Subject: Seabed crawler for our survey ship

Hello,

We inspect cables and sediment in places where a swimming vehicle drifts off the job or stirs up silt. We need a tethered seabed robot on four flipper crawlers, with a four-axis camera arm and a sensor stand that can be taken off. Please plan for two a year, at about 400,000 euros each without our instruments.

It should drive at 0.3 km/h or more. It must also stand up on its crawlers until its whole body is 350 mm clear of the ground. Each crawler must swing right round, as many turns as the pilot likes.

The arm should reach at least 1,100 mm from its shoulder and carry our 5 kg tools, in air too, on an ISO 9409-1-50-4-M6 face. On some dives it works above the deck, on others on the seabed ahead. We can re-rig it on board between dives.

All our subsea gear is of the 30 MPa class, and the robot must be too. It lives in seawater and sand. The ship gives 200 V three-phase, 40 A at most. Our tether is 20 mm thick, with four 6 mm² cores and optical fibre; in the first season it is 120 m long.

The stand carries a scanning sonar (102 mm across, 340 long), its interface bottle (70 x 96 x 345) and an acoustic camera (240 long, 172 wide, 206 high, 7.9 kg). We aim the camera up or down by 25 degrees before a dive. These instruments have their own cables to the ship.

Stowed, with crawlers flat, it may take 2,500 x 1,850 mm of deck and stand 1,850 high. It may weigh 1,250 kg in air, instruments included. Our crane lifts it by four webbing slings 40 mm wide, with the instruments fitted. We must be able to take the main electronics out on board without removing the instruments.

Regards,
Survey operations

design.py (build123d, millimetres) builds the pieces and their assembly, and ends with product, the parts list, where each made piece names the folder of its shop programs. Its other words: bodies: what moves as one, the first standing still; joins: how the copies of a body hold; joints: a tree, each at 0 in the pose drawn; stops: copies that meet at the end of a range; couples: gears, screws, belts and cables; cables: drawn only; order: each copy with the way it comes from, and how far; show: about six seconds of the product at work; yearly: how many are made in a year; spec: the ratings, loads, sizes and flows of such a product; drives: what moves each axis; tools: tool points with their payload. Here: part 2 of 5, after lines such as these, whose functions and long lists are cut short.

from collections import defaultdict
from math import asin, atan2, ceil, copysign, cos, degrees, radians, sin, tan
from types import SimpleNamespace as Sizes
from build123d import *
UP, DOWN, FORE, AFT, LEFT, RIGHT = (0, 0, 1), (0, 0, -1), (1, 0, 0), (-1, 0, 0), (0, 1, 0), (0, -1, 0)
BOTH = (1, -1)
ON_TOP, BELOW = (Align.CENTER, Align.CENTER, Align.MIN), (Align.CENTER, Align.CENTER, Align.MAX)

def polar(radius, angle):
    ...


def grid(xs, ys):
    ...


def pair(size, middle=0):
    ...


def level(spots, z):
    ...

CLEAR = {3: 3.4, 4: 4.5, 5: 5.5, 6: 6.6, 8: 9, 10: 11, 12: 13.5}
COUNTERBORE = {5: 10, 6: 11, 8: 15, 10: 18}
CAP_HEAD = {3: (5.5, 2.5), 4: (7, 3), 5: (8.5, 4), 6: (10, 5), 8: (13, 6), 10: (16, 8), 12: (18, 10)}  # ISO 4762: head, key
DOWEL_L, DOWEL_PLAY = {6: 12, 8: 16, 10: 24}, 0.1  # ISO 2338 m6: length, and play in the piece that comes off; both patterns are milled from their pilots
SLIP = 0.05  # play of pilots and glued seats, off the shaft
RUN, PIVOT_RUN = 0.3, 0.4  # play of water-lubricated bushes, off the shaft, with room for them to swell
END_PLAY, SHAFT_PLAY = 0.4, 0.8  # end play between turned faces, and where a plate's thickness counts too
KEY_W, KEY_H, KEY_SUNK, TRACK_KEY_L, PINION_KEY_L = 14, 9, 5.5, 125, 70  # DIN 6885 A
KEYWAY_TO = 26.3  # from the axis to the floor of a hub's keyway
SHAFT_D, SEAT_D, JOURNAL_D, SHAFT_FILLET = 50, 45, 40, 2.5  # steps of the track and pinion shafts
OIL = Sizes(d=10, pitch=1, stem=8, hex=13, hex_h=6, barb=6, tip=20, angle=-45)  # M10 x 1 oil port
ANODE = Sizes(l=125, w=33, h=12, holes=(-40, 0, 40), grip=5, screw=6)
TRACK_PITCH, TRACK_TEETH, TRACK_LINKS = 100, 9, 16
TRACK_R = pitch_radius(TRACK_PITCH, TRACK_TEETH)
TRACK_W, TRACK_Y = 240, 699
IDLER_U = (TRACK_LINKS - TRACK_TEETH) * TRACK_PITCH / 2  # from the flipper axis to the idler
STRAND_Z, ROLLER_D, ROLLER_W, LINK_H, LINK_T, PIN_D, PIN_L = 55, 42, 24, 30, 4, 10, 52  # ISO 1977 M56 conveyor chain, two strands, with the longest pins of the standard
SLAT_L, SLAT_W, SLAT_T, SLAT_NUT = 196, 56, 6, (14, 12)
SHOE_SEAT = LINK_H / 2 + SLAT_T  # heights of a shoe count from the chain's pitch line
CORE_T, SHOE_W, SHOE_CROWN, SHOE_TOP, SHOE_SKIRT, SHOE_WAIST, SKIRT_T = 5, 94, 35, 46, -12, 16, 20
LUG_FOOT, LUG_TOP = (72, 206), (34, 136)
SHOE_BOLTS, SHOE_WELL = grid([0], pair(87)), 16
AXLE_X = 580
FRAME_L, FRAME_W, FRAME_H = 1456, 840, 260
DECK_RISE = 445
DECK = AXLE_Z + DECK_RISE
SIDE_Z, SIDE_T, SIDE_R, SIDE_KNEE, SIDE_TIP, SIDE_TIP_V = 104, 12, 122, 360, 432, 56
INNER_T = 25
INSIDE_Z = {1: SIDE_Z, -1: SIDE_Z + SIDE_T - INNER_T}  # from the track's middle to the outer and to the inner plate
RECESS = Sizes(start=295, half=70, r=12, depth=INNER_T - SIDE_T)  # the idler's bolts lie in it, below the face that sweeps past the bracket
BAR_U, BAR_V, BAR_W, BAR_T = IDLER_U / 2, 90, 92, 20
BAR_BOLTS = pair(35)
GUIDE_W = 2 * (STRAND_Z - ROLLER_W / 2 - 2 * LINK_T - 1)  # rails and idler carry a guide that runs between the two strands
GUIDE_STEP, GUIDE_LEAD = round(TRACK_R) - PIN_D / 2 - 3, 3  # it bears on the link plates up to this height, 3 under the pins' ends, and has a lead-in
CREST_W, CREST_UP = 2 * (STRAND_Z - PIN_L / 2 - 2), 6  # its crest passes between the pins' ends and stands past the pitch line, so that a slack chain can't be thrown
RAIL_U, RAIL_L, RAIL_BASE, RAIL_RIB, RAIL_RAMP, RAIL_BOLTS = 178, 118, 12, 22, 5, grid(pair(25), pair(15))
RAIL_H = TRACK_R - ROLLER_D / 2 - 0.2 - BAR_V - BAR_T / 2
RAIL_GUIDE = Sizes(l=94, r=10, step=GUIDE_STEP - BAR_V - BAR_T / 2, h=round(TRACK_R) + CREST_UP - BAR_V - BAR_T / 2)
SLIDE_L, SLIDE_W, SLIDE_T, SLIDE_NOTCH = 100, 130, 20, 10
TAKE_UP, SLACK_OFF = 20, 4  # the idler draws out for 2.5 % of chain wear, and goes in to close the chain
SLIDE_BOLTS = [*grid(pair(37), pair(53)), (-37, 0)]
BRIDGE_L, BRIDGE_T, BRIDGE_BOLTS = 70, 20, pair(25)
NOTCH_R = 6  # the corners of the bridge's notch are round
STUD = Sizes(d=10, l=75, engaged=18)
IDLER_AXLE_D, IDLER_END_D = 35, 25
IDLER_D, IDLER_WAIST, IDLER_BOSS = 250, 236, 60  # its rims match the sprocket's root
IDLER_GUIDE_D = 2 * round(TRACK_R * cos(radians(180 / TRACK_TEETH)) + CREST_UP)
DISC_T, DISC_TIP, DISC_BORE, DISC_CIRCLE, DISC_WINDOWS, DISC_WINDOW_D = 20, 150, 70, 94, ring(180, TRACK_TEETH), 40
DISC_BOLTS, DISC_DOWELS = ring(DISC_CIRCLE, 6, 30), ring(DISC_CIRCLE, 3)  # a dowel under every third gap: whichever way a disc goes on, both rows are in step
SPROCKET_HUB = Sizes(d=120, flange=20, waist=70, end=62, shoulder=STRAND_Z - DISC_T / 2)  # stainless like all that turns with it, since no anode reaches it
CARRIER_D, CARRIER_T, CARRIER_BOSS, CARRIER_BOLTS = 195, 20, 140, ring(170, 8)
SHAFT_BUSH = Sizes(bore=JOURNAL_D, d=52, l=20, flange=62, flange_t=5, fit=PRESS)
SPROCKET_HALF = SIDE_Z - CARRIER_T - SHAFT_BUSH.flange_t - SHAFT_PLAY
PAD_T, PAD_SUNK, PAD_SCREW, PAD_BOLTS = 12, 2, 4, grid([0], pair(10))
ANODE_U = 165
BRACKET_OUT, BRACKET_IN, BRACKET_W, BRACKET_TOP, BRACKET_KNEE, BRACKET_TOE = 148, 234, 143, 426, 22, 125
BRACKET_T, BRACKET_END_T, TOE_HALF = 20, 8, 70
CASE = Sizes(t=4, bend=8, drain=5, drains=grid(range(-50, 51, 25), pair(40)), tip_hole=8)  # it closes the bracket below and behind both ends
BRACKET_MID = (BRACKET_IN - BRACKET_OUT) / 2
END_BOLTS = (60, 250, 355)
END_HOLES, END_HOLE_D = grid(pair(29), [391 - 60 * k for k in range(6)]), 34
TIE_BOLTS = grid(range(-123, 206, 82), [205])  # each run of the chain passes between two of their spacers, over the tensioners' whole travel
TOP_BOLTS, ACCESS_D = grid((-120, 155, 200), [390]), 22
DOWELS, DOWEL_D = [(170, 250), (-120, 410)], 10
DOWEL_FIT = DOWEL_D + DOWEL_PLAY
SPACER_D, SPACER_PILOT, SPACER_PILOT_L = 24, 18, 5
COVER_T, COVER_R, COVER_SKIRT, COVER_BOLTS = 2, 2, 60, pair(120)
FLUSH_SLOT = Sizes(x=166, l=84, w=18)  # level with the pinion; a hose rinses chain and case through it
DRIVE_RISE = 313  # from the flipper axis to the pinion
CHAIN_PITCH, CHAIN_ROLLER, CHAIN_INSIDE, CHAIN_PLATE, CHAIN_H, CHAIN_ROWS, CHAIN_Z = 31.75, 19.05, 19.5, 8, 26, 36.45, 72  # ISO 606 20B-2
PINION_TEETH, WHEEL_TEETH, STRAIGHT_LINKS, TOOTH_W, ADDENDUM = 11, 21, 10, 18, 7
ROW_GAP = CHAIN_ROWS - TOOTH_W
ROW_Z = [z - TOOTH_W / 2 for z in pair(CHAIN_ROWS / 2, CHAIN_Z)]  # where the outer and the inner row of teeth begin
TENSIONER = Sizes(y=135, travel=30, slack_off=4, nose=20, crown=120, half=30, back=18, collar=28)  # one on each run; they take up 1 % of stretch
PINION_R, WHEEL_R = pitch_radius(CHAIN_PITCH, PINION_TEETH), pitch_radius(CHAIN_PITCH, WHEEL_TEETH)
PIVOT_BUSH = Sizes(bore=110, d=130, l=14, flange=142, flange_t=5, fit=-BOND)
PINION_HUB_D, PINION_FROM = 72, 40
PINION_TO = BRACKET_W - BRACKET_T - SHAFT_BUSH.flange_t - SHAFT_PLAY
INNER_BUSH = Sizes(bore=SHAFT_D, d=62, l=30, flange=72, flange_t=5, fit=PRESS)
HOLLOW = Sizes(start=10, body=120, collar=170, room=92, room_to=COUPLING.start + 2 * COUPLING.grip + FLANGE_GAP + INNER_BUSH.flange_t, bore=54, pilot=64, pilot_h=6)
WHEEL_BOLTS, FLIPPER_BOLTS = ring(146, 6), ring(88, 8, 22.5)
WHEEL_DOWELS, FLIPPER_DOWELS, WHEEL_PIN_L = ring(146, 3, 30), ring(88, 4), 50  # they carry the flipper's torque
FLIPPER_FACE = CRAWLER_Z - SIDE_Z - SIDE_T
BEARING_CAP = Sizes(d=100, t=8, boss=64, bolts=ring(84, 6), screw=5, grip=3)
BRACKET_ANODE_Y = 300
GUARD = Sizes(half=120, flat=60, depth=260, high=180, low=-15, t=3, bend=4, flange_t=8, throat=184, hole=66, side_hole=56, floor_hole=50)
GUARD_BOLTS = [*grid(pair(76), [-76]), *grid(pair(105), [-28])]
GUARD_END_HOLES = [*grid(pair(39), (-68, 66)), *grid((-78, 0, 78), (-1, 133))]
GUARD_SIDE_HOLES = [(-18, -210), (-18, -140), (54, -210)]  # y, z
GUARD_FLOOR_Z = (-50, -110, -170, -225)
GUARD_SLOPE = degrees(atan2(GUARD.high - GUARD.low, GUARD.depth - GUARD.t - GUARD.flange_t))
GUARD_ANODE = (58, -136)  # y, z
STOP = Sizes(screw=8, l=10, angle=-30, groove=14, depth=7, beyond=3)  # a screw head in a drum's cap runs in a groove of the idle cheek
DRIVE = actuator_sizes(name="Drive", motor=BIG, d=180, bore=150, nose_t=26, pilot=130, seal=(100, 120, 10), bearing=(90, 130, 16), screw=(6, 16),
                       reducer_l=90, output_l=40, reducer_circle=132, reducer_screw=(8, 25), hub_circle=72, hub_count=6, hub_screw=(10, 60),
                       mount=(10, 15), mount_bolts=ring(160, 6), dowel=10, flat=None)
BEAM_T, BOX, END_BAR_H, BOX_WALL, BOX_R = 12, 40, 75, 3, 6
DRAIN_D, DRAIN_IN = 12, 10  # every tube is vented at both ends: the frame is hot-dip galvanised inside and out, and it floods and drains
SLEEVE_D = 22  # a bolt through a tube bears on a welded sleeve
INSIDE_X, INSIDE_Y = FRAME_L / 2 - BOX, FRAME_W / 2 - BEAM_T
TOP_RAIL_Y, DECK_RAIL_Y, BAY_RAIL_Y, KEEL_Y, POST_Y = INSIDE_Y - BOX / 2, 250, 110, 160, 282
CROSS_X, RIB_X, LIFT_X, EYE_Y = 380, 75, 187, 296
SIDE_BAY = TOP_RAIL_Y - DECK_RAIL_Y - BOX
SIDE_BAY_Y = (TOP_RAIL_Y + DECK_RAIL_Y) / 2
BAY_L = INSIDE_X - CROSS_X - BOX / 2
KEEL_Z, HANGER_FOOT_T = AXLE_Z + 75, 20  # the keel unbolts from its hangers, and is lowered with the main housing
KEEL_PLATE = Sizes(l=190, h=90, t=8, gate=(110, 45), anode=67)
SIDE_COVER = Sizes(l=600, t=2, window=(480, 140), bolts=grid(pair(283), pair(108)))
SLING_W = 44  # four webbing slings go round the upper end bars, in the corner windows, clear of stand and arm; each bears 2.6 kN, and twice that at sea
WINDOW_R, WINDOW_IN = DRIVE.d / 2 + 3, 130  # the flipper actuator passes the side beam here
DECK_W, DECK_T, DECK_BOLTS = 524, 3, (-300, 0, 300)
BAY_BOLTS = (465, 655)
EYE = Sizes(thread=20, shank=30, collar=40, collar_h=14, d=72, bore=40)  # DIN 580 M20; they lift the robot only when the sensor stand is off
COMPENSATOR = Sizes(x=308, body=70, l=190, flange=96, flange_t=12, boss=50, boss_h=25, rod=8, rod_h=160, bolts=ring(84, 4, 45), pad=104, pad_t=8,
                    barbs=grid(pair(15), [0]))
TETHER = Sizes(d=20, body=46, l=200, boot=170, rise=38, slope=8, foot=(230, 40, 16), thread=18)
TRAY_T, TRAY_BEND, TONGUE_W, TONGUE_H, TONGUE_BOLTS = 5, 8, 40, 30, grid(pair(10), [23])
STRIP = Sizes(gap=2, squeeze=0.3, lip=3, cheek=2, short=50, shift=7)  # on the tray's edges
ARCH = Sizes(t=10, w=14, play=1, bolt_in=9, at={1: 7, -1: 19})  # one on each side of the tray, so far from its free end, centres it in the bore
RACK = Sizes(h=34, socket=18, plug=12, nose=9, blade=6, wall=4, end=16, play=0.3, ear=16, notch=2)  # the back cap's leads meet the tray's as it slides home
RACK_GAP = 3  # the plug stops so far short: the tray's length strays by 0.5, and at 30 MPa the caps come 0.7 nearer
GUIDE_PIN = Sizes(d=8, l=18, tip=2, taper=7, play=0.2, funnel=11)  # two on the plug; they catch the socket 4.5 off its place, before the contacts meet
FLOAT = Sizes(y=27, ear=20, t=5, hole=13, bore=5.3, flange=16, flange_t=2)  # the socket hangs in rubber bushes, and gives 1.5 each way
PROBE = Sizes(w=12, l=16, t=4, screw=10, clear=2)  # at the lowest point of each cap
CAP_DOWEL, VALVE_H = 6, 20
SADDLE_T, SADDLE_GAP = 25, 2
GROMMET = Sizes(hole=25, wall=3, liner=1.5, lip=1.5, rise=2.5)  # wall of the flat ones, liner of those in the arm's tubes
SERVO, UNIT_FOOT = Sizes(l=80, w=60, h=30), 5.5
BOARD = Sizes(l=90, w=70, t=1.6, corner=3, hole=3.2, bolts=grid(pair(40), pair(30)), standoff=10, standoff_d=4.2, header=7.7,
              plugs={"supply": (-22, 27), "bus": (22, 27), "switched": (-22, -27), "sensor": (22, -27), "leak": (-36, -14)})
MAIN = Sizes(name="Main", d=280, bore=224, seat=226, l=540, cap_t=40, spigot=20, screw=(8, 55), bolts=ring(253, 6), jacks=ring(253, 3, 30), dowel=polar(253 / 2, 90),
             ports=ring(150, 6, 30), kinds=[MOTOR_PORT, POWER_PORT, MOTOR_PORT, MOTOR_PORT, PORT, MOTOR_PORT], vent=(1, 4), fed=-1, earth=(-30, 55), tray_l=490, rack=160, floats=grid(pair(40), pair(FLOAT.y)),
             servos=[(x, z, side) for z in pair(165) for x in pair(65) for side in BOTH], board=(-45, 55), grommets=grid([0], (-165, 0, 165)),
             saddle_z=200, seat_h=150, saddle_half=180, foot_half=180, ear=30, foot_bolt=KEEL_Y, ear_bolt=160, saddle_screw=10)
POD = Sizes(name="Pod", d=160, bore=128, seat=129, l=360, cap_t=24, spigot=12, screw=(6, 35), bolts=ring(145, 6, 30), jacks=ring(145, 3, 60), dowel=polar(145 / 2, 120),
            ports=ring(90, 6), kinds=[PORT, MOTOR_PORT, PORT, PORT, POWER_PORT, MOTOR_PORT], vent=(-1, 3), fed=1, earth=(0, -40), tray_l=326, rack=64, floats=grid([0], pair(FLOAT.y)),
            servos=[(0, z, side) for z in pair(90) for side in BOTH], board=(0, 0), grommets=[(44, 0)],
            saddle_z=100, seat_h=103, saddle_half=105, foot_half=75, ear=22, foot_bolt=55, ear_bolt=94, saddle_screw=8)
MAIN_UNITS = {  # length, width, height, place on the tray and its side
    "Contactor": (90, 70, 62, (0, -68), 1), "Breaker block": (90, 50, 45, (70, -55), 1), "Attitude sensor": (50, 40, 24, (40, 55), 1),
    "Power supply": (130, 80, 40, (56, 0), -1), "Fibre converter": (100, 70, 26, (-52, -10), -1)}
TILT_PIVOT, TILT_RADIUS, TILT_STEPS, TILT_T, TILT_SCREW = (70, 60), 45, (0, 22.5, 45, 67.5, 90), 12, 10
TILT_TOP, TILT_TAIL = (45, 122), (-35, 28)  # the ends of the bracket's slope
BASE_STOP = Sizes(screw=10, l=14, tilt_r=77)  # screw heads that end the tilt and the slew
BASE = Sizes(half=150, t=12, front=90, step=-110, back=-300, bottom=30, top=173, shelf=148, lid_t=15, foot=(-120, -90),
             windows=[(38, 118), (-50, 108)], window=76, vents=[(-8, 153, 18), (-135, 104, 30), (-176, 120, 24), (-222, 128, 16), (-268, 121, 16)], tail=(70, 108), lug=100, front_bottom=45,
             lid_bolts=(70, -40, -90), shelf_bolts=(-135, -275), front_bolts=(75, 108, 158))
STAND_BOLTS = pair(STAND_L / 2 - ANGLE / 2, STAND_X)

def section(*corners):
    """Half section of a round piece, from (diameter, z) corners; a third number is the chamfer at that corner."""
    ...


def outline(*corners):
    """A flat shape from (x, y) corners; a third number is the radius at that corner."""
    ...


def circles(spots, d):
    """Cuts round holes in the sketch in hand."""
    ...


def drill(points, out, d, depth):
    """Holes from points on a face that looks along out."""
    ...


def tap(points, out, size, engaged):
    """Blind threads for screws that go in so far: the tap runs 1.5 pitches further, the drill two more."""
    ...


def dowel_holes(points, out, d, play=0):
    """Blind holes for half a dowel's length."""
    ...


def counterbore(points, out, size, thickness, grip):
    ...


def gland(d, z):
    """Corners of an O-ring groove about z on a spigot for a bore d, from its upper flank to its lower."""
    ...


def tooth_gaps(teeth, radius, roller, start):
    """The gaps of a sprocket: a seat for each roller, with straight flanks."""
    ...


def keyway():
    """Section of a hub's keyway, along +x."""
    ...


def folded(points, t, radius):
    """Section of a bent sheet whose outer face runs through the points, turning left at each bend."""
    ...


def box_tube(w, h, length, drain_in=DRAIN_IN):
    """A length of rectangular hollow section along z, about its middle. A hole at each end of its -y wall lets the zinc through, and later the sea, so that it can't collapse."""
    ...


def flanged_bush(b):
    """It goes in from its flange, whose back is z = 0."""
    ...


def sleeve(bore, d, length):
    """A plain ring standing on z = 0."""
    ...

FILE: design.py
# ================================================================ Corner unit
BRACKET_EDGES = -BRACKET_OUT + BRACKET_END_T + CASE.t, BRACKET_IN - BRACKET_END_T - CASE.t
WHEEL_PINS = [polar(WHEEL_R, -90 + 360 * k / WHEEL_TEETH) for k in range(7)]  # of the chain, on its +x side
PINION_PINS = [(x, DRIVE_RISE + y) for x, y in (polar(PINION_R, 90 - 360 * k / PINION_TEETH) for k in (2, 1, 0))]
RUN_LEAN = atan2(WHEEL_PINS[-1][0] - PINION_PINS[0][0], PINION_PINS[0][1] - WHEEL_PINS[-1][1])
TENSIONER_X = WHEEL_PINS[-1][0] - (TENSIONER.y - WHEEL_PINS[-1][1]) * tan(RUN_LEAN) - (TENSIONER.nose + CHAIN_ROLLER / 2 + 0.1) / cos(RUN_LEAN)


def take_up_slot(width, out, back):
    """For a bolt on the origin that slides along x."""
    with BuildSketch() as slot:
        with Locations(((out - back) / 2, 0)):
            SlotCenterToCenter(out + back, width)
    return slot.sketch


def bracket_corners():
    """Down a plate's outer edge, under its toe and up its inner edge."""
    outer, inner = BRACKET_EDGES
    return [(outer, BRACKET_TOP), (outer, -BRACKET_TOE - TOE_HALF - outer), (-TOE_HALF, -BRACKET_TOE), (TOE_HALF, -BRACKET_TOE), (inner, BRACKET_KNEE), (inner, BRACKET_TOP)]


def bracket_plate():
    """What the inner and the outer plate share. All holes go through, so a plate serves either hand."""
    (outer, inner), (first, *bends, last) = BRACKET_EDGES, bracket_corners()
    with BuildPart() as plate:
        with BuildSketch():
            add(outline(first, *[(*corner, 20) for corner in bends], last))
            circles([(0, 0)], PIVOT_BUSH.d)
            circles(TIE_BOLTS, CLEAR[12])
            for side in BOTH:
                with Locations(Pos(side * TENSIONER_X, TENSIONER.y) * Rot(0, 0, 90 - 90 * side)):
                    add(take_up_slot(CLEAR[12], TENSIONER.travel, TENSIONER.slack_off), mode=Mode.SUBTRACT)
        extrude(amount=BRACKET_T)
        for z, out in ((0, DOWN), (BRACKET_T, UP)):
            drill(level(TIE_BOLTS, z), out, SPACER_PILOT, SPACER_PILOT_L + 0.5)
        tap([(outer, y, BRACKET_T / 2) for y in END_BOLTS], AFT, 8, 15)
        tap([(inner, y, BRACKET_T / 2) for y in END_BOLTS], FORE, 8, 15)
        tap([(BRACKET_MID + x, BRACKET_TOP, BRACKET_T / 2) for x in COVER_BOLTS], LEFT, 5, 10)
    return plate.part


def actuator_places(hand):
    """Track and flipper actuator on the inner plate: one connector points up, the other to the robot's middle."""
    return Rot(0, 0, 90), Pos(0, DRIVE_RISE) * Rot(0, 0, 90 - 90 * hand)


def mount_bolts(hand):
    return [tuple((place * Pos(x, y)).position)[:2] for place in actuator_places(hand) for x, y in DRIVE.mount_bolts]


def make_bracket_inner_plate():
    with BuildPart() as plate:
        add(bracket_plate())
        for spots, d in (([(0, DRIVE_RISE)], DRIVE.pilot), (mount_bolts(1), CLEAR[10]), (GUARD_BOLTS, CLEAR[8]), (TOP_BOLTS, CLEAR[12]), (DOWELS, DOWEL_FIT)):
            drill(level(spots, BRACKET_T), UP, d, BRACKET_T)
    return plate.part


def make_bracket_outer_plate():
    with BuildPart() as plate:
        add(bracket_plate())
        for spots, d in (([(0, DRIVE_RISE)], BEARING_CAP.boss), ([(x, DRIVE_RISE + y) for x, y in BEARING_CAP.bolts], BEARING_CAP.screw), (TOP_BOLTS, ACCESS_D)):
            drill(level(spots, BRACKET_T), UP, d, BRACKET_T)
        with BuildSketch():
            with Locations((FLUSH_SLOT.x, DRIVE_RISE)):
                SlotOverall(FLUSH_SLOT.l, FLUSH_SLOT.w)
        extrude(amount=BRACKET_T, mode=Mode.SUBTRACT)
    return plate.part


END_SCREWS = grid(pair((BRACKET_W - BRACKET_T) / 2), END_BOLTS)


def make_bracket_end():
    """Clamps one leg of the chain case to the plates, and shields it."""
    with BuildPart() as plate:
        with BuildSketch():
            with Locations((0, (BRACKET_TOP + BRACKET_KNEE) / 2)):
                Rectangle(BRACKET_W, BRACKET_TOP - BRACKET_KNEE)
            circles(END_HOLES, END_HOLE_D)
            circles(END_SCREWS, CLEAR[8])
            circles(grid([0], [BRACKET_ANODE_Y + y for y in ANODE.holes]), ANODE.screw)
        extrude(amount=BRACKET_END_T)
    return plate.part


def case_path():
    """The case's outer face, one thickness off the plates' edges."""
    corners = [Vector(corner) for corner in bracket_corners()]
    outs = [(b - a).normalized().rotate(Axis.Z, -90) for a, b in zip(corners, corners[1:])]
    return [tuple(corner + (m + n) * CASE.t / (1 + m.dot(n)))[:2] for corner, m, n in zip(corners, outs[:1] + outs, outs + outs[-1:])]


def make_chain_case():
    """Wraps the edges of both plates and keeps stones and thrown sand from the chain. It floods and drains through its floor, and the anode's screws end in its inner leg."""
    c, (outer, inner) = CASE, BRACKET_EDGES
    with BuildPart() as case:
        extrude(folded(case_path(), c.t, c.bend), amount=BRACKET_W / 2, both=True)
        drill([(outer - c.t, y, z) for z, y in END_SCREWS], AFT, CLEAR[8], c.t)
        drill([(inner + c.t, y, z) for z, y in END_SCREWS], FORE, CLEAR[8], c.t)
        drill([(inner + c.t, BRACKET_ANODE_Y + y, 0) for y in ANODE.holes], FORE, c.tip_hole, c.t)
        drill([(x, -BRACKET_TOE - c.t, z) for x, z in c.drains], RIGHT, c.drain, c.t)
    return case.part


def cover_path():
    skirt = BRACKET_W + COVER_R + COVER_T
    return [(skirt, -COVER_SKIRT), (skirt, COVER_T), (0, COVER_T)]


def make_bracket_cover():
    """x runs outward and z along the robot; the skirt hides the access holes."""
    with BuildPart() as cover:
        extrude(folded(cover_path(), COVER_T, COVER_R), amount=(BRACKET_IN + BRACKET_OUT) / 2, both=True)
        drill([(x, COVER_T, z) for x in (BRACKET_T / 2, BRACKET_W - BRACKET_T / 2) for z in COVER_BOLTS], LEFT, CLEAR[5], COVER_T)
    return cover.part


def make_spacer():
    length, pilot = BRACKET_W - 2 * BRACKET_T, SPACER_PILOT - 0.2
    with BuildPart() as spacer:
        revolve(section((CLEAR[12], -SPACER_PILOT_L), (pilot, -SPACER_PILOT_L, 0.5), (pilot, 0), (SPACER_D, 0), (SPACER_D, length), (pilot, length),
                        (pilot, length + SPACER_PILOT_L, 0.5), (CLEAR[12], length + SPACER_PILOT_L)), Axis.Z)
    return spacer.part


def make_pivot_bush():
    return flanged_bush(PIVOT_BUSH)


def make_shaft_bush():
    return flanged_bush(SHAFT_BUSH)


def make_inner_bush():
    return flanged_bush(INNER_BUSH)


def make_tension_sleeve():
    """Clamped between the bracket's plates by a bolt at each end; its collar spaces the two shoes."""
    seat, (high, low) = SPACER_D - 0.2, pair(ROW_GAP / 2, CHAIN_Z)
    with BuildPart() as bar:
        revolve(section((0, BRACKET_T), (seat, BRACKET_T, 0.5), (seat, low), (TENSIONER.collar, low), (TENSIONER.collar, high), (seat, high),
                        (seat, BRACKET_W - BRACKET_T, 0.5), (0, BRACKET_W - BRACKET_T)), Axis.Z)
        for z, out in ((BRACKET_T, DOWN), (BRACKET_W - BRACKET_T, UP)):
            tap([(0, 0, z)], out, 12, 18)
    return bar.part


def make_tension_shoe():
    """The rollers of one row run over its crown, which looks along +x."""
    t = TENSIONER
    with BuildPart() as shoe:
        with BuildSketch():
            add(outline((-t.back, -t.back, 12), (t.nose, -t.half), (t.nose + 1, 0), (t.nose, t.half), (-t.back, t.back, 12)))
            with Locations((t.nose - t.crown, 0)):
                Circle(t.crown, mode=Mode.INTERSECT)
            circles([(0, 0)], SPACER_D)
        extrude(amount=TOOTH_W)
    return shoe.part


def make_bearing_cap():
    c = BEARING_CAP
    with BuildPart() as cap:
        revolve(section((0, c.t), (c.d, c.t, 1), (c.d, 0), (c.boss - SLIP, 0), (c.boss - SLIP, -BRACKET_T, 0.8), (SHAFT_BUSH.d, -BRACKET_T, 0.8), (SHAFT_BUSH.d, 0.5), (0, 0.5)), Axis.Z)
        counterbore(level(c.bolts, c.t), UP, c.screw, c.t, c.grip)
    return cap.part


def make_hollow_shaft():
    """The flipper's pivot. The track shaft runs through it, so that both motors stay on the body."""
    h, journal, body, (high, low) = HOLLOW, PIVOT_BUSH.bore - PIVOT_RUN, HOLLOW.body - SLIP, pair(ROW_GAP / 2, CHAIN_Z)
    inner, seat_to = BRACKET_T + PIVOT_BUSH.flange_t + END_PLAY / 2, h.room_to + INNER_BUSH.l + 1
    with BuildPart() as shaft:
        revolve(section((h.room, h.start, 0.5), (journal, h.start, 1), (journal, inner), (body, inner, 1), (body, low), (h.collar, low, 1), (h.collar, high, 1), (body, high),
                        (body, BRACKET_W - inner, 1), (journal, BRACKET_W - inner), (journal, FLIPPER_FACE, 1), (h.pilot - SLIP, FLIPPER_FACE),
                        (h.pilot - SLIP, FLIPPER_FACE + h.pilot_h, 0.8), (h.bore, FLIPPER_FACE + h.pilot_h, 0.5), (h.bore, seat_to), (INNER_BUSH.d, seat_to),
                        (INNER_BUSH.d, h.room_to, 0.8), (h.room, h.room_to)), Axis.Z)
        drill(level(WHEEL_BOLTS, high), UP, CLEAR[12], ROW_GAP)
        drill(level(WHEEL_DOWELS, high), UP, DOWEL_D, ROW_GAP)
        tap(level(FLIPPER_BOLTS, FLIPPER_FACE), UP, 12, 18)
        dowel_holes(level(FLIPPER_DOWELS, FLIPPER_FACE), UP, DOWEL_D)
    return shaft.part


def make_chain_wheel():
    """One for each row of the chain, on either side of the hollow shaft's collar."""
    with BuildPart() as wheel:
        with BuildSketch():
            Circle(WHEEL_R + ADDENDUM)
            add(tooth_gaps(WHEEL_TEETH, WHEEL_R, CHAIN_ROLLER, -90), mode=Mode.SUBTRACT)
            circles([(0, 0)], HOLLOW.body)
            circles(WHEEL_BOLTS, CLEAR[12])
            circles(WHEEL_DOWELS, DOWEL_FIT)
        extrude(amount=TOOTH_W)
    return wheel.part


def make_pinion():
    """A gap looks along +y."""
    tip = 2 * (PINION_R + ADDENDUM)
    rows = [corner for z in sorted(ROW_Z) for corner in ((PINION_HUB_D, z), (tip, z), (tip, z + TOOTH_W), (PINION_HUB_D, z + TOOTH_W))]
    with BuildPart() as pinion:
        revolve(section((SEAT_D, PINION_FROM, 0.8), (PINION_HUB_D, PINION_FROM, 1), *rows, (PINION_HUB_D, PINION_TO, 1), (SEAT_D, PINION_TO, 0.8)), Axis.Z)
        extrude(tooth_gaps(PINION_TEETH, PINION_R, CHAIN_ROLLER, 90), amount=PINION_TO, mode=Mode.SUBTRACT)
        Box(2 * KEYWAY_TO, KEY_W, PINION_TO, align=ON_TOP, mode=Mode.SUBTRACT)  # two keyways
    return pinion.part


def chain_pins():
    """The flipper chain's 36 pins: round the wheel, up to the pinion, round it and down again."""
    straight = [tuple(a + (b - a) * k / STRAIGHT_LINKS for a, b in zip(WHEEL_PINS[-1], PINION_PINS[0])) for k in range(1, STRAIGHT_LINKS)]
    half = WHEEL_PINS + straight + PINION_PINS
    return half + [(-x, y) for x, y in half[-2:0:-1]]


def link_places(pins):
    """The middle of each link of a closed chain, x along it."""
    return [Pos((a[0] + b[0]) / 2, (a[1] + b[1]) / 2) * Rot(0, 0, degrees(atan2(b[1] - a[1], b[0] - a[0]))) for a, b in zip(pins, pins[1:] + pins[:1])]


def strand(pins, pitch, roller, inside, plate_t, plate_h, pin, head):
    """One strand of roller chain about z = 0: rollers, inner plates, outer plates, and pins that stand out by head."""
    with BuildPart() as chain:
        for d, half in ((roller, inside / 2), (pin, inside / 2 + 2 * plate_t + head)):
            with BuildSketch():
                with Locations(*pins):
                    Circle(d / 2)
            extrude(amount=half, both=True)
        for layer in (0, 1):
            with BuildSketch(*[Plane.XY.offset(z) for z in pair(inside / 2 + (layer + 0.5) * plate_t)]):
                with Locations(*link_places(pins)[layer::2]):
                    SlotCenterToCenter(pitch, plate_h - layer)
            extrude(amount=plate_t / 2, both=True)
    return chain.part


def make_flipper_chain():
    row = strand(chain_pins(), CHAIN_PITCH, CHAIN_ROLLER, CHAIN_INSIDE, CHAIN_PLATE / 2, CHAIN_H, 10, head=2)
    with BuildPart() as chain:
        with Locations(*[(0, 0, z) for z in pair(CHAIN_ROWS / 2)]):
            add(row)
    return chain.part


def guard_path(top):
    g = GUARD
    return [(-g.half, top), (-g.half, -g.flat), (-g.flat, -g.half), (g.flat, -g.half), (g.half, -g.flat), (g.half, top)]


def guard_outline(top):
    first, *bends, last = guard_path(top)
    return outline(first, *[(*corner, GUARD.bend + GUARD.t) for corner in bends], last)


def guard_anode_place(side):
    """On the slope of the guard's cheek."""
    y, z = GUARD_ANODE
    rise, run = sin(radians(GUARD_SLOPE)), cos(radians(GUARD_SLOPE))
    return Location(Plane((side * GUARD.half, y, z), x_dir=(0, rise, -run), z_dir=(side, 0, 0)))


def make_guard_trough():
    """Floor and two triangular cheeks round the track actuator."""
    g = GUARD
    near, far, bevel = -g.flange_t, g.t - g.depth, (g.half + g.flat) / 2
    with BuildPart() as trough:
        with BuildSketch(Plane.XY.offset(near)):
            add(folded(guard_path(g.high), g.t, g.bend))
        extrude(amount=far - near)
        with BuildSketch(Plane.YZ):
            Polygon((g.low, near), (g.high, far), (g.high, near), align=None)
        extrude(amount=g.half, both=True, mode=Mode.SUBTRACT)
        drill([(x, -g.half, z) for x in pair(g.flat / 2 - 3) for z in GUARD_FLOOR_Z], RIGHT, g.floor_hole - 10, g.t)
        for side in BOTH:
            drill([(side * g.half, y, z) for y, z in GUARD_SIDE_HOLES], (side, 0, 0), g.side_hole, g.t)
            drill([(side * bevel, -bevel, z) for z in GUARD_FLOOR_Z], (side, -1, 0), g.floor_hole, g.t + 1)
            drill([(guard_anode_place(side) * Pos(x, 0)).position for x in ANODE.holes], (side, 0, 0), CLEAR[ANODE.screw], g.t)
    return trough.part


def make_guard_end():
    with BuildPart() as plate:
        with BuildSketch():
            add(guard_outline(GUARD.high))
            circles(GUARD_END_HOLES, GUARD.hole)
        extrude(amount=GUARD.t)
    return plate.part


def make_guard_flange():
    with BuildPart() as flange:
        with BuildSketch():
            add(guard_outline(GUARD.low))
            circles([(0, 0)], GUARD.throat)
            circles(GUARD_BOLTS, 8)
        extrude(amount=GUARD.flange_t)
    return flange.part


# ================================================================ Crawler
CROSS_BOLTS = grid([BAR_U + u for u in BAR_BOLTS], pair(BAR_V))
BRIDGE_U = SIDE_TIP - BRIDGE_T


def crawler_outline():
    with BuildSketch() as side:
        Circle(SIDE_R)
        add(outline((0, -SIDE_R), (SIDE_KNEE, -SIDE_R, 60), (SIDE_TIP, -SIDE_TIP_V, 10), (SIDE_TIP, SIDE_TIP_V, 10), (SIDE_KNEE, SIDE_R, 60), (0, SIDE_R)))
    return side.sketch


def bridge_notch():
    with BuildSketch() as notch:
        with Locations((SIDE_TIP, 0)):
            RectangleRounded(2 * BRIDGE_T, BRIDGE_L + 2 * NOTCH_R, NOTCH_R)
    return notch.sketch


def idler_slots():
    with BuildSketch() as slots:
        with Locations(*[(IDLER_U + u, v) for u, v in SLIDE_BOLTS if v]):
            add(take_up_slot(CLEAR[10], TAKE_UP, SLACK_OFF))
        with Locations((IDLER_U, 0)):  # the axle's bolt shares its slot with the bolt behind it
            add(take_up_slot(CLEAR[12], TAKE_UP, SLACK_OFF))
            add(take_up_slot(CLEAR[10], 0, SLACK_OFF - SLIDE_BOLTS[-1][0]))
    return slots.sketch


def bolt_recess():
    """It runs out at the tip."""
    r = RECESS
    return outline((r.start, -r.half, r.r), (SIDE_TIP + r.r, -r.half, r.r), (SIDE_TIP + r.r, r.half, r.r), (r.start, r.half, r.r))


def crawler_plate(t):
    """What both side plates share: slots for the idler's slide and a notch for the tension bridge."""
    with BuildPart() as plate:
        with BuildSketch():
            add(crawler_outline())
            add(bridge_notch(), mode=Mode.SUBTRACT)
            add(idler_slots(), mode=Mode.SUBTRACT)
            circles(CROSS_BOLTS, CLEAR[10])
        extrude(amount=t)
        tap([(BRIDGE_U, v, t - SIDE_T / 2) for v in BRIDGE_BOLTS], FORE, 6, 15)
    return plate.part


def make_crawler_inner_plate():
    """z = 0 faces the bracket, and no bolt stands out of it."""
    with BuildPart() as plate:
        add(crawler_plate(INNER_T))
        extrude(bolt_recess(), amount=RECESS.depth, mode=Mode.SUBTRACT)
        drill(level(CROSS_BOLTS, 0), DOWN, COUNTERBORE[10], RECESS.depth)
        drill([(0, 0, INNER_T)], UP, HOLLOW.pilot, INNER_T)
        drill(level(FLIPPER_BOLTS, INNER_T), UP, CLEAR[12], INNER_T)
        drill(level(FLIPPER_DOWELS, INNER_T), UP, DOWEL_FIT, INNER_T)
    return plate.part


def make_crawler_outer_plate():
    with BuildPart() as plate:
        add(crawler_plate(SIDE_T))
        drill([(0, 0, SIDE_T)], UP, CARRIER_BOSS, SIDE_T)
        drill(level(CARRIER_BOLTS, SIDE_T), UP, CLEAR[10], SIDE_T)
        drill([(ANODE_U + u, 0, SIDE_T) for u in ANODE.holes], UP, ANODE.screw, SIDE_T)
    return plate.part


def make_cross_bar():
    """Ties the side plates together and carries a slide rail on its outer face; z = 0 is the track's middle."""
    with BuildPart() as bar:
        with BuildSketch(Plane.XY.offset(-INSIDE_Z[-1])):
            Rectangle(BAR_W, BAR_T)
        extrude(amount=sum(INSIDE_Z.values()))
        for side in BOTH:
            tap([(u, 0, side * INSIDE_Z[side]) for u in BAR_BOLTS], (0, 0, side), 10, 18)
        drill([(RAIL_U - BAR_U + u, BAR_T / 2, z) for u, z in RAIL_BOLTS], LEFT, 8, BAR_T)
    return bar.part

def make_slide_rail():
    """The chain's rollers run on its two shoulders, its link plates along the guide between them, and its pins' ends over the guide's steps; x along the chain."""
    g = RAIL_GUIDE
    with BuildPart() as rail:
        Box(RAIL_L, 2 * STRAND_Z + RAIL_RIB, RAIL_H, align=ON_TOP)
        chamfer(rail.edges().filter_by(Axis.Y).group_by(Axis.Z)[-1], RAIL_RAMP)
        for width, height in (GUIDE_W, g.step), (CREST_W, g.h):
            with BuildSketch():
                RectangleRounded(g.l, width, g.r)
            extrude(amount=height)
        counterbore(level(RAIL_BOLTS, g.h), UP, 8, g.h, RAIL_BASE)
    return rail.part


STUD_SEAT = SLIDE_L / 2 - SLIDE_NOTCH


def make_slide_block():
    """Its notch lets it pass the bridge."""
    with BuildPart() as block:
        with BuildSketch():
            RectangleRounded(SLIDE_L, SLIDE_W, 8)
            with Locations((SLIDE_L / 2, 0)):
                RectangleRounded(2 * SLIDE_NOTCH, BRIDGE_L + 6, 3, mode=Mode.SUBTRACT)
            circles([(0, 0)], IDLER_END_D)
            circles(SLIDE_BOLTS, 10)
        extrude(amount=SLIDE_T)
        tap([(STUD_SEAT, 0, SLIDE_T / 2)], FORE, STUD.d, STUD.engaged)
    return block.part


def make_tension_bridge():
    """x across the side plate, y along its edge; the tension stud runs along z. Two screws hold it square on the plate."""
    with BuildPart() as bridge:
        Box(SLIDE_T + SIDE_T, BRIDGE_L, BRIDGE_T, align=ON_TOP)
        drill([(-SIDE_T / 2, 0, BRIDGE_T)], UP, CLEAR[STUD.d], BRIDGE_T)
        drill(level(grid([SLIDE_T / 2], BRIDGE_BOLTS), BRIDGE_T), UP, CLEAR[6], BRIDGE_T)
    return bridge.part


def make_idler_axle():
    end, d = IDLER_END_D - SLIP, IDLER_AXLE_D - RUN
    outer, inner = ([(0, side * z), (end, side * z, 1), (end, side * (z - SLIDE_T)), (d, side * (z - SLIDE_T), 1)] for side, z in INSIDE_Z.items())
    with BuildPart() as axle:
        revolve(section(*outer, *inner[::-1]), Axis.Z)
        for side in BOTH:
            tap([(0, 0, side * INSIDE_Z[side])], (0, 0, side), 12, 16)
    return axle.part


def make_idler():
    """Runs straight on its axle, lubricated by water; a rim for each strand of the chain, and the stepped guide between them. Its long boss looks outward."""
    outer, inner = pair(RAIL_RIB / 2, STRAND_Z)
    rim = [(IDLER_BOSS, outer), (IDLER_D, outer, 1), (IDLER_D, inner), (IDLER_WAIST, inner), (IDLER_WAIST, GUIDE_W / 2),
           (2 * GUIDE_STEP, GUIDE_W / 2, GUIDE_LEAD), (2 * GUIDE_STEP, CREST_W / 2), (IDLER_GUIDE_D, CREST_W / 2, GUIDE_LEAD)]
    long, short = ([(d, z - SLIDE_T - END_PLAY, 1) for d in (IDLER_AXLE_D, IDLER_BOSS)] + rim for z in INSIDE_Z.values())
    with BuildPart() as idler:
        revolve(section(*long, *[(d, -z, *edge) for d, z, *edge in short[::-1]]), Axis.Z)
    return idler.part


def make_sprocket_hub():
    """A spool with a flange for each disc. Each dowel hole runs in line through both flanges; the ends pass inside the heads of the flipper's screws."""
    h, pilot = SPROCKET_HUB, DISC_BORE - SLIP
    half = [(SEAT_D, SPROCKET_HALF, 0.8), (h.end, SPROCKET_HALF, 1), (h.end, h.shoulder + DISC_T), (pilot, h.shoulder + DISC_T, 1), (pilot, h.shoulder), (h.d, h.shoulder, 1),
            (h.d, h.shoulder - h.flange), (h.waist, h.shoulder - h.flange)]
    with BuildPart() as hub:
        revolve(section(*half, *[(d, -z, *edge) for d, z, *edge in half[::-1]]), Axis.Z)
        extrude(keyway(), amount=SPROCKET_HALF, both=True, mode=Mode.SUBTRACT)
        drill(level(DISC_BOLTS, h.shoulder), UP, 12, 2 * h.shoulder)
        drill(level(DISC_DOWELS, h.shoulder), UP, DOWEL_D, 2 * h.shoulder)
    return hub.part


def make_sprocket_disc():
    """A gap looks along +x."""
    with BuildPart() as disc:
        with BuildSketch():
            Circle(DISC_TIP)
            add(tooth_gaps(TRACK_TEETH, TRACK_R, ROLLER_D, 0), mode=Mode.SUBTRACT)
            circles([(0, 0)], DISC_BORE)
            circles(DISC_BOLTS, CLEAR[12])
            circles(DISC_DOWELS, DOWEL_FIT)
            circles([(-x, y) for x, y in DISC_WINDOWS], DISC_WINDOW_D)
        extrude(amount=DISC_T)
    return disc.part


def make_bush_carrier():
    """Its boss centres it in the outer plate, and lies flush there."""
    boss, floor, top = CARRIER_BOSS - SLIP, CARRIER_T + PAD_SUNK, CARRIER_T + SIDE_T
    with BuildPart() as carrier:
        revolve(section((SHAFT_BUSH.d, 0, 0.8), (CARRIER_D, 0, 1), (CARRIER_D, CARRIER_T, 1), (boss, CARRIER_T), (boss, top, 1.5), (0, top), (0, floor), (SHAFT_BUSH.d, floor)), Axis.Z)
        drill(level(CARRIER_BOLTS, CARRIER_T), UP, 10, CARRIER_T)
        drill(level(PAD_BOLTS, top), UP, CLEAR[PAD_SCREW], top - floor)
    return carrier.part


def make_thrust_pad():
    with BuildPart() as pad:
        with BuildSketch():
            Circle(JOURNAL_D / 2 - 1)
            circles(PAD_BOLTS, PAD_SCREW)
        extrude(amount=PAD_T)
    return pad.part


def track_pins():
    """The track chain's pins, anticlockwise; a link lies square across each end."""
    step = 360 / TRACK_TEETH
    ends = [polar(TRACK_R, step / 2), polar(TRACK_R, 1.5 * step)]
    half = [*[(IDLER_U + u, v) for u, v in ends], *[(IDLER_U / 2 + k * TRACK_PITCH / 2, TRACK_R) for k in (3, 1, -1, -3)], *[(-u, v) for u, v in ends[::-1]]]
    return half + [(u, -v) for u, v in half[::-1]]


def shoe_places():
    """On the pitch line at the middle of each link: x along the chain, z out of the loop."""
    return [link * Rot(90, 0, 0) for link in link_places(track_pins())]


def make_track_chain():
    one = strand(track_pins(), TRACK_PITCH, ROLLER_D, ROLLER_W, LINK_T, LINK_H, PIN_D, head=(PIN_L - ROLLER_W) / 2 - 2 * LINK_T)
    with BuildPart() as slat:
        with Locations((0, 0, SHOE_SEAT)):
            Box(SLAT_W, SLAT_L, SLAT_T + 1, align=BELOW)
        with Locations(*level(SHOE_BOLTS, SHOE_SEAT)):
            Cylinder(SLAT_NUT[0] / 2, SLAT_NUT[1], align=BELOW)
        drill(level(SHOE_BOLTS, SHOE_SEAT), UP, 8, SLAT_NUT[1])
    with BuildPart() as chain:
        with Locations(*[(0, 0, z) for z in pair(STRAND_Z)]):
            add(one)
        with Locations(*shoe_places()):
            add(slat.part)
    return chain.part


def make_shoe_core():
    with BuildPart() as core:
        with BuildSketch():
            RectangleRounded(SLAT_W, SLAT_L, 4)
            circles(SHOE_BOLTS, CLEAR[8])
        extrude(amount=CORE_T)
    return core.part


def lug_outline(w, l):
    """A bar that tapers toward both ends."""
    return outline(*[(sx * x, sy * y, w / 6) for sx, sy, way in ((1, 1, 1), (-1, 1, -1), (-1, -1, 1), (1, -1, -1)) for x, y in ((w / 2, l / 4), (w / 4, l / 2))[::way]])


def make_shoe():
    """Rubber, cured on its core: a crowned pad with a cross lug, and two skirts that hide the chain."""
    half = SHOE_W / 2
    with BuildPart() as shoe:
        with BuildSketch(Plane.XZ):
            add(outline((5 - half, SHOE_SKIRT, 5), (half - 5, SHOE_SKIRT, 5), (half, SHOE_WAIST), (half - 4, SHOE_CROWN, 10), (4 - half, SHOE_CROWN, 10), (-half, SHOE_WAIST)))
        extrude(amount=TRACK_W / 2, both=True)
        with Locations((0, 0, SHOE_SEAT)):
            Box(SHOE_W, TRACK_W - 2 * SKIRT_T, SHOE_SEAT - SHOE_SKIRT, align=BELOW, mode=Mode.SUBTRACT)
        for z, size in ((SHOE_CROWN - 1, LUG_FOOT), (SHOE_TOP, LUG_TOP)):
            with BuildSketch(Plane.XY.offset(z)):
                add(lug_outline(*size))
        loft(ruled=True)
        with BuildSketch(Plane.XY.offset(SHOE_SEAT)):
            RectangleRounded(SLAT_W, SLAT_L, 4)
        extrude(amount=CORE_T, mode=Mode.SUBTRACT)
        drill(level(SHOE_BOLTS, SHOE_TOP), UP, SHOE_WELL, SHOE_TOP - SHOE_SEAT)
    return shoe.part


# ================================================================ Frame
def corner_spots(spots):
    """Where a corner unit's holes lie on the side beam, at both of its ends."""
    return [(end * (AXLE_X - x), y) for end in BOTH for x, y in spots]


def make_side_beam():
    """y counts from the flipper axes. Hoses and straps are reached through the window behind the side cover."""
    with BuildPart() as beam:
        with BuildSketch():
            with Locations((0, DECK_RISE - FRAME_H / 2)):
                Rectangle(FRAME_L, FRAME_H)
                with Locations(*[(x, 0) for x in pair(FRAME_L / 2)]):
                    Rectangle(2 * BOX, FRAME_H - 2 * END_BAR_H, mode=Mode.SUBTRACT)
                RectangleRounded(*SIDE_COVER.window, 30, mode=Mode.SUBTRACT)
                circles(SIDE_COVER.bolts, 6)
            for end in BOTH:
                inner, outer = end * (AXLE_X - WINDOW_IN), end * (AXLE_X + WINDOW_R)
                low, high = DRIVE_RISE - WINDOW_R, DRIVE_RISE + WINDOW_R
                add(outline((inner, low, 25), (outer, low, WINDOW_R - 3), (outer, high, WINDOW_R - 3), (inner, high, 25)), mode=Mode.SUBTRACT)
            circles(corner_spots(TIE_BOLTS + TOP_BOLTS), 12)
            circles(corner_spots(DOWELS), DOWEL_D)
        extrude(amount=BEAM_T)
    return beam.part


def make_side_cover():
    with BuildPart() as cover:
        with BuildSketch():
            RectangleRounded(SIDE_COVER.l, FRAME_H, 3)
            circles(SIDE_COVER.bolts, CLEAR[6])
        extrude(amount=SIDE_COVER.t)
    return cover.part


def make_sling_saddle():
    """Half-round, under an end bar, so that the sling meets no edge."""
    with BuildPart() as half_round:
        Cylinder(BOX / 2, SLING_W)
        split(bisect_by=Plane.XZ)
    return half_round.part


def make_end_bar():
    return box_tube(BOX, END_BAR_H, 2 * INSIDE_Y)


def make_end_post():
    return box_tube(BOX, END_BAR_H, FRAME_H - 2 * END_BAR_H)


def make_cross_beam():
    return box_tube(BOX, END_BAR_H, 2 * TOP_RAIL_Y - BOX)


def make_rib():
    return box_tube(BOX, BOX, SIDE_BAY)


KEEL_TOP = KEEL_Z + BOX / 2
HANGER_L = DECK - END_BAR_H - KEEL_TOP - HANGER_FOOT_T


def make_hanger():
    return box_tube(BOX, BOX, HANGER_L)


def make_hanger_foot():
    with BuildPart() as foot:
        Box(BOX, BOX, HANGER_FOOT_T, align=ON_TOP)
        drill([(0, 0, 0)], DOWN, 12, HANGER_FOOT_T)
    return foot.part


def make_keel_plate():
    """Stands on two legs on the keel rail, and carries an anode."""
    k = KEEL_PLATE
    with BuildPart() as plate:
        with BuildSketch():
            add(outline((-k.l / 2, 0), (k.l / 2, 0), (k.l / 2, k.h, 6), (-k.l / 2, k.h, 6)))
            RectangleRounded(k.gate[0], 2 * k.gate[1], 6, mode=Mode.SUBTRACT)
            circles(grid(ANODE.holes, [k.anode]), ANODE.screw)
        extrude(amount=k.t)
    return plate.part


def make_keel_tie():
    return box_tube(BOX, BOX, 2 * KEEL_Y - BOX)


def drilled_rail(length, holes, drain_in=DRAIN_IN):
    """A square tube along z with upright holes for sleeves."""
    with BuildPart() as rail:
        add(box_tube(BOX, BOX, length, drain_in))
        drill([(0, BOX / 2, z) for z in holes], LEFT, SLEEVE_D, BOX)
    return rail.part


def make_top_rail():
    return drilled_rail(2 * INSIDE_X, STAND_BOLTS)


def make_deck_rail():
    return drilled_rail(2 * CROSS_X - BOX, DECK_BOLTS)


def make_bay_rail():
    return drilled_rail(BAY_L, [x - INSIDE_X + BAY_L / 2 for x in BAY_BOLTS])


def make_keel_rail():
    """Its ends stay open."""
    return drilled_rail(2 * CROSS_X + BOX, [*pair(MAIN.saddle_z), *pair(CROSS_X)], BOX + 2 * DRAIN_IN)


def rail_sleeve():
    with BuildPart() as plug:
        Cylinder(SLEEVE_D / 2, BOX, align=BELOW)
    return plug.part


def bolt_sleeve(size):
    with BuildPart() as plug:
        add(rail_sleeve())
        drill([(0, 0, 0)], UP, CLEAR[size], BOX)
    return plug.part


def make_small_sleeve():
    return bolt_sleeve(10)


def make_large_sleeve():
    return bolt_sleeve(12)


def make_deck_boss():
    with BuildPart() as boss:
        add(rail_sleeve())
        tap([(0, 0, 0)], UP, 6, 9)
    return boss.part


def make_lifting_bar():
    with BuildPart() as bar:
        Box(BOX, BOX, SIDE_BAY)
        drill([(0, BOX / 2, EYE_Y - SIDE_BAY_Y)], LEFT, EYE.thread, BOX)
    return bar.part


def make_compensator_pad():
    with BuildPart() as pad:
        with BuildSketch():
            Rectangle(COMPENSATOR.pad, SIDE_BAY)
            circles([(0, 0)], COMPENSATOR.body + 1)
            circles(COMPENSATOR.bolts, 6)
        extrude(amount=COMPENSATOR.pad_t)
    return pad.part


def make_deck_plate():
    with BuildPart() as deck:
        with BuildSketch():
            RectangleRounded(2 * CROSS_X + BOX, DECK_W, 6)
            circles(grid(DECK_BOLTS, pair(DECK_RAIL_Y)), CLEAR[6])
        extrude(amount=DECK_T)
    return deck.part


def make_eye_bolt(e):
    with BuildPart() as eye:
        Cylinder(e.thread / 2, e.shank, align=BELOW)
        Cone(e.collar / 2, e.collar / 2 - 6, e.collar_h, align=ON_TOP)
        with Locations(Pos(0, 0, e.d / 2 + 2) * Rot(90, 0, 0)):
            Torus((e.d + e.bore) / 4, (e.d - e.bore) / 4)
    return eye.part


def make_compensator():
    """Its rod shows how much oil is left."""
    c = COMPENSATOR
    with BuildPart() as unit:
        revolve(section((0, c.rod_h), (c.rod, c.rod_h, 1), (c.rod, c.boss_h), (c.boss, c.boss_h, 3), (c.boss, c.flange_t), (c.flange, c.flange_t, 1), (c.flange, 0),
                        (c.body, 0), (c.body, -c.l, 4), (0, -c.l)), Axis.Z)
        drill(level(c.bolts, c.flange_t), UP, CLEAR[6], c.flange_t)
        with Locations(*level(c.barbs, -c.l)):
            Cylinder(OIL.barb / 2, OIL.tip, align=BELOW)
    return unit.part


def tether_axis():
    """The termination's front end; z runs along it, toward the ship."""
    return Location(Plane((TETHER.l / 2, 0, TETHER.rise), x_dir=LEFT, z_dir=(-cos(radians(TETHER.slope)), 0, sin(radians(TETHER.slope)))))


TETHER_BOLTS = pair((BAY_BOLTS[1] - BAY_BOLTS[0]) / 2)


def make_tether_termination():
    """Takes the tether's strength member to the frame."""
    t = TETHER
    with BuildPart() as end:
        Box(*t.foot, align=ON_TOP)
        Box(t.l / 2, t.d, t.rise, align=ON_TOP)
        with Locations(tether_axis()):
            Cylinder(t.body / 2, t.l, align=ON_TOP)
        drill([(x, 0, 0) for x in TETHER_BOLTS], DOWN, 12, t.thread)
    return end.part


def make_bend_restrictor():
    with BuildPart() as boot:
        Cone(TETHER.d / 2 + 5, TETHER.d / 2 + 1, TETHER.boot, align=ON_TOP)
    return boot.part


# ================================================================ Pressure housings
def cap_place(h, end):
    """A cap's joint face, z looking out of the housing."""
    return Rot(0, 90 - 90 * end, 0) * Pos(0, 0, h.l / 2)


def probe_screw(h):
    return 0, PROBE.clear + PROBE.screw - h.bore / 2


def housing_tube(h):
    """Dry inside; its wall bears 30 MPa."""
    half = [(h.bore, h.l / 2 - h.spigot - 2), (h.seat, h.l / 2 - h.spigot - 2), (h.seat, h.l / 2, 1), (h.d, h.l / 2, 1)]
    with BuildPart() as tube:
        revolve(section(*half, *[(d, -z, *edge) for d, z, *edge in half[::-1]]), Axis.Z)
        for side in BOTH:
            tap(level(h.bolts, side * h.l / 2), (0, 0, side), h.screw[0], h.screw[1] - h.cap_t)
            dowel_holes([(cap_place(h, side) * Pos(h.dowel)).position], (0, 0, side), CAP_DOWEL)
    return tube.part


def housing_cap(h):
    """Three of its own screws, moved to the jacking threads, push it off the tube."""
    with BuildPart() as cap:
        revolve(section((0, h.cap_t), (h.d, h.cap_t, 2), (h.d, 0, 0.5), (h.seat - SLIP, 0), *gland(h.seat, -h.spigot / 2), (h.seat - SLIP, -h.spigot, 1), (0, -h.spigot)), Axis.Z)
        drill(level(h.bolts, h.cap_t), UP, CLEAR[h.screw[0]], h.cap_t)
        drill(level(h.jacks, h.cap_t), UP, h.screw[0], h.cap_t)
        dowel_holes(level([h.dowel], 0), DOWN, CAP_DOWEL, DOWEL_PLAY)
        for port, spot in zip(h.kinds, level(h.ports, h.cap_t)):
            drill([spot], UP, port.d, port.stem + 4)
            drill([spot], UP, port.d - port.pitch, h.cap_t + h.spigot)
        tap(level([*TONGUE_BOLTS, *h.floats, h.earth, probe_screw(h)], -h.spigot), DOWN, 5, 8)
    return cap.part


def on_tray(x, z, side):
    """The place of a unit on one side of the tray: its length along x, which runs along the housing."""
    return Location(Plane((x, side * TRAY_T / 2, z), x_dir=UP, z_dir=(0, side, 0)))


def unit_bolts(length, width):
    return [(length / 2 - 7, width / 2 - 7), (7 - length / 2, 7 - width / 2)]


def tray_units(h):
    """Name, size and place of what is screwed to a tray."""
    units = [("Servo drive", (SERVO.l, SERVO.w, SERVO.h), on_tray(*spot)) for spot in h.servos]
    if h is MAIN:
        units += [(name, (l, w, height), on_tray(*at, side)) for name, (l, w, height, at, side) in MAIN_UNITS.items()]
    return units


def rack_face(h):
    """Where the rack plug's shoulder stands, clear of the socket's rim."""
    return h.spigot - h.l / 2 + RACK.socket + RACK_GAP


def rack_bolts(h):
    return [(x, rack_face(h) + RACK.plug / 2) for x in pair((h.rack + RACK.ear) / 2)]


def guide_pins(h):
    return grid(pair((h.rack - RACK.end) / 2), [0])


def arch_z(h, side):
    return h.l / 2 - h.spigot - h.tray_l + ARCH.at[side]


def arch_bolts(h):
    return pair(h.bore / 2 - ARCH.bolt_in)


def tray_path(h):
    end = h.l / 2 - h.spigot
    return [(-TRAY_T / 2, end - h.tray_l), (-TRAY_T / 2, end), (TONGUE_H, end)][::-1]


def housing_tray(h):
    """Hangs on one cap by its tongue. The bore, which shrinks at depth, carries its edges through soft strips, and its free end on two arches."""
    end, width = h.l / 2 - h.spigot, h.bore - 2 * STRIP.gap
    with BuildPart() as tray:
        with BuildSketch(Plane.YZ):
            add(folded(tray_path(h), TRAY_T, TRAY_BEND))
        extrude(amount=width / 2, both=True)
        with Locations(*[(x, 0, end) for x in pair((width + TONGUE_W) / 2)]):
            Box(width, 2 * TONGUE_H, 4 * TRAY_T, align=BELOW, mode=Mode.SUBTRACT)
        with Locations((0, 0, rack_face(h) + RACK.plug + 1)):
            Box(h.rack + 2 * RACK.notch, TRAY_T, RACK.socket + RACK.plug, align=BELOW, mode=Mode.SUBTRACT)
        drill(level(TONGUE_BOLTS, end), UP, CLEAR[5], TRAY_T)
        drill([(x, TRAY_T / 2, z) for x, z in rack_bolts(h)], LEFT, 4, TRAY_T)
        drill([(x, TRAY_T / 2, arch_z(h, side)) for x in arch_bolts(h) for side in BOTH], LEFT, CLEAR[4], TRAY_T)
        holes = [(place * Pos(x, y)).position for _, size, place in tray_units(h) for x, y in unit_bolts(*size[:2])]
        drill([(p.X, TRAY_T / 2, p.Z) for p in holes], LEFT, 4, TRAY_T)
        drill([(on_tray(*h.board, 1) * Pos(x, y)).position for x, y in BOARD.bolts], LEFT, BOARD.standoff_d, TRAY_T)
        drill([(x, TRAY_T / 2, z) for x, z in h.grommets], LEFT, GROMMET.hole, TRAY_T)
    return tray.part


def tray_arch(h):
    """Stands on the tray's +y face and slides in the bore; the housing's axis is the origin."""
    r = (h.bore - ARCH.play) / 2
    with BuildPart() as arch:
        with BuildSketch():
            Circle(r)
            Circle(r - ARCH.w, mode=Mode.SUBTRACT)
            split(bisect_by=Plane.XZ.offset(-TRAY_T / 2), keep=Keep.BOTTOM)
        extrude(amount=ARCH.t)
        tap([(x, TRAY_T / 2, ARCH.t / 2) for x in arch_bolts(h)], RIGHT, 4, 11)
    return arch.part


def make_main_arch():
    return tray_arch(MAIN)


def make_pod_arch():
    return tray_arch(POD)


def heat_strip(h):
    """Grips the tray's +x edge and passes its heat to the wall."""
    edge, length = h.bore / 2 - STRIP.gap, h.tray_l - STRIP.short
    with BuildPart() as strip:
        with BuildSketch():
            with Locations((edge, 0)):
                Rectangle(2 * STRIP.lip, TRAY_T + 2 * STRIP.cheek)
            Circle(h.bore / 2 + STRIP.squeeze, mode=Mode.INTERSECT)
            Rectangle(2 * edge, TRAY_T, mode=Mode.SUBTRACT)
        extrude(amount=length / 2, both=True)
    return strip.part


def make_main_heat_strip():
    return heat_strip(MAIN)


def make_pod_heat_strip():
    return heat_strip(POD)


def saddle(h):
    """The lower half of a clamp round the housing, whose axis is the origin."""
    top, ear = -SADDLE_GAP / 2, -2 * h.ear
    taper = [(h.foot_half, -h.seat_h), (h.saddle_half, ear, 10)] if h.foot_half < h.saddle_half else [(h.foot_half, -h.seat_h)]
    half = [*taper, (h.saddle_half, top)]
    with BuildPart() as lower:
        with BuildSketch():
            add(outline(*half, *[(-x, *rest) for x, *rest in half[::-1]]))
            circles([(0, 0)], h.d)
        extrude(amount=SADDLE_T)
        tap([(x, top, SADDLE_T / 2) for x in pair(h.ear_bolt)], LEFT, h.saddle_screw, 3 * h.saddle_screw)
        tap([(x, -h.seat_h, SADDLE_T / 2) for x in pair(h.foot_bolt)], RIGHT, h.saddle_screw, 3 * h.saddle_screw - 5)
    return lower.part


def saddle_strap(h):
    with BuildPart() as upper:
        with BuildSketch():
            Circle(h.d / 2 + h.ear / 3)
            Rectangle(2 * h.saddle_half, 2 * h.ear)
            circles([(0, 0)], h.d)
            split(bisect_by=Plane.XZ.offset(-SADDLE_GAP / 2), keep=Keep.BOTTOM)
        extrude(amount=SADDLE_T)
        drill([(x, h.ear, SADDLE_T / 2) for x in pair(h.ear_bolt)], LEFT, CLEAR[h.saddle_screw], h.ear)
    return upper.part


def make_main_tube():
    return housing_tube(MAIN)


def make_pod_tube():
    return housing_tube(POD)


def make_main_cap():
    return housing_cap(MAIN)


def make_pod_cap():
    return housing_cap(POD)


def make_main_tray():
    return housing_tray(MAIN)


def make_pod_tray():
    return housing_tray(POD)


def make_main_saddle():
    return saddle(MAIN)


def make_pod_saddle():
    return saddle(POD)


def make_main_strap():
    return saddle_strap(MAIN)


def make_pod_strap():
    return saddle_strap(POD)


def make_control_board():
    with BuildPart() as board:
        with BuildSketch():
            RectangleRounded(BOARD.l, BOARD.w, BOARD.corner)
            circles(BOARD.bolts, BOARD.hole)
        extrude(amount=BOARD.t)
    return board.part


def make_standoff():
    return sleeve(3, BOARD.standoff_d, BOARD.standoff)


def make_rack_socket(h):
    """Floats by its ears over the back cap, whose face is z = 0. Its contacts lie on both sides of a blade, and a funnel at each end takes a guide pin."""
    r, g, field = RACK, GUIDE_PIN, h.rack - 2 * RACK.end
    with BuildPart() as socket:
        with BuildSketch(Plane.XY.offset(GROMMET.rise)):
            with Locations(*[(x, 0) for x, y in h.floats if y > 0]):
                SlotCenterToCenter(2 * FLOAT.y, FLOAT.ear, rotation=90)
            circles(h.floats, FLOAT.hole)
        extrude(amount=FLOAT.t)
        with Locations((0, 0, r.socket)):
            Box(h.rack, r.h, r.socket - GROMMET.rise, align=BELOW)
            Box(field, r.h - 2 * r.wall, r.nose, align=BELOW, mode=Mode.SUBTRACT)
            Box(field - 2 * r.wall, r.blade, r.nose, align=BELOW)
        with Locations(*level(guide_pins(h), r.socket)):
            CounterSinkHole((g.d + g.play) / 2, g.funnel / 2, counter_sink_angle=90)
    return socket.part


def make_rack_plug(h):
    """Sits in the notch at the tray's end, on two ears; its nose and its guide pins point to -z. The contacts wipe 6 along the socket's blade."""
    r, g, field = RACK, GUIDE_PIN, h.rack - 2 * RACK.end
    with BuildPart() as pin:
        revolve(section((0, 0), (g.d, 0), (g.d, g.taper - g.l), (g.tip, -g.l), (0, -g.l)), Axis.Z)
    with BuildPart() as plug:
        Box(field - 2 * r.play, r.h - 2 * (r.wall + r.play), r.nose, align=BELOW)
        chamfer(plug.edges().group_by(Axis.Z)[0], 1.5)
        Box(field - 2 * (r.wall - r.play), r.blade, r.nose, align=BELOW, mode=Mode.SUBTRACT)
        Box(h.rack, r.h, r.plug, align=ON_TOP)
        with Locations(*guide_pins(h)):
            add(pin.part)
        with Locations((0, TRAY_T / 2, 0)):
            Box(h.rack + 2 * r.ear, UNIT_FOOT, r.plug, align=(Align.CENTER, Align.MIN, Align.MIN))
        drill([(x, TRAY_T / 2 + UNIT_FOOT, r.plug / 2) for x, _ in rack_bolts(h)], LEFT, CLEAR[4], UNIT_FOOT)
    return plug.part


def make_leak_probe():
    """Its electrodes are at its -y end."""
    with BuildPart() as probe:
        with BuildSketch():
            with Locations((0, PROBE.l / 2 - PROBE.screw)):
                RectangleRounded(PROBE.w, PROBE.l, 2)
            circles([(0, 0)], CLEAR[5])
        extrude(amount=PROBE.t)
    return probe.part


def make_unit(length, width, height):
    """A boxed electric unit with a foot at two corners."""
    with BuildPart() as unit:
        Box(length, width, height, align=ON_TOP)
        with Locations(*level(unit_bolts(length, width), UNIT_FOOT)):
            Box(14, 14, height, align=ON_TOP, mode=Mode.SUBTRACT)
        drill(level(unit_bolts(length, width), UNIT_FOOT), UP, CLEAR[4], UNIT_FOOT)
    return unit.part


# ================================================================ Arm base
SOLE_BOLTS = grid([x - AXLE_X for x in BAY_BOLTS], pair(BAY_RAIL_Y))
TILT_HOLES = [(TILT_PIVOT[0] + x, TILT_PIVOT[1] + y) for x, y in (polar(TILT_RADIUS, 180 - step) for step in TILT_STEPS)]
BASE_SIDE_Y = BASE.half - BASE.t / 2
STOP_HEAD_R = CAP_HEAD[BASE_STOP.screw][0] / 2
TILT_STOP_ANGLE = degrees(asin((TILT_TOP[1] + STOP_HEAD_R - TILT_PIVOT[1]) / BASE_STOP.tilt_r)) + TILT_STEPS[-1] + STOP.beyond
TILT_STOP = tuple(a + b for a, b in zip(TILT_PIVOT, polar(BASE_STOP.tilt_r, TILT_STOP_ANGLE)))  # it lands on the bracket's top edge
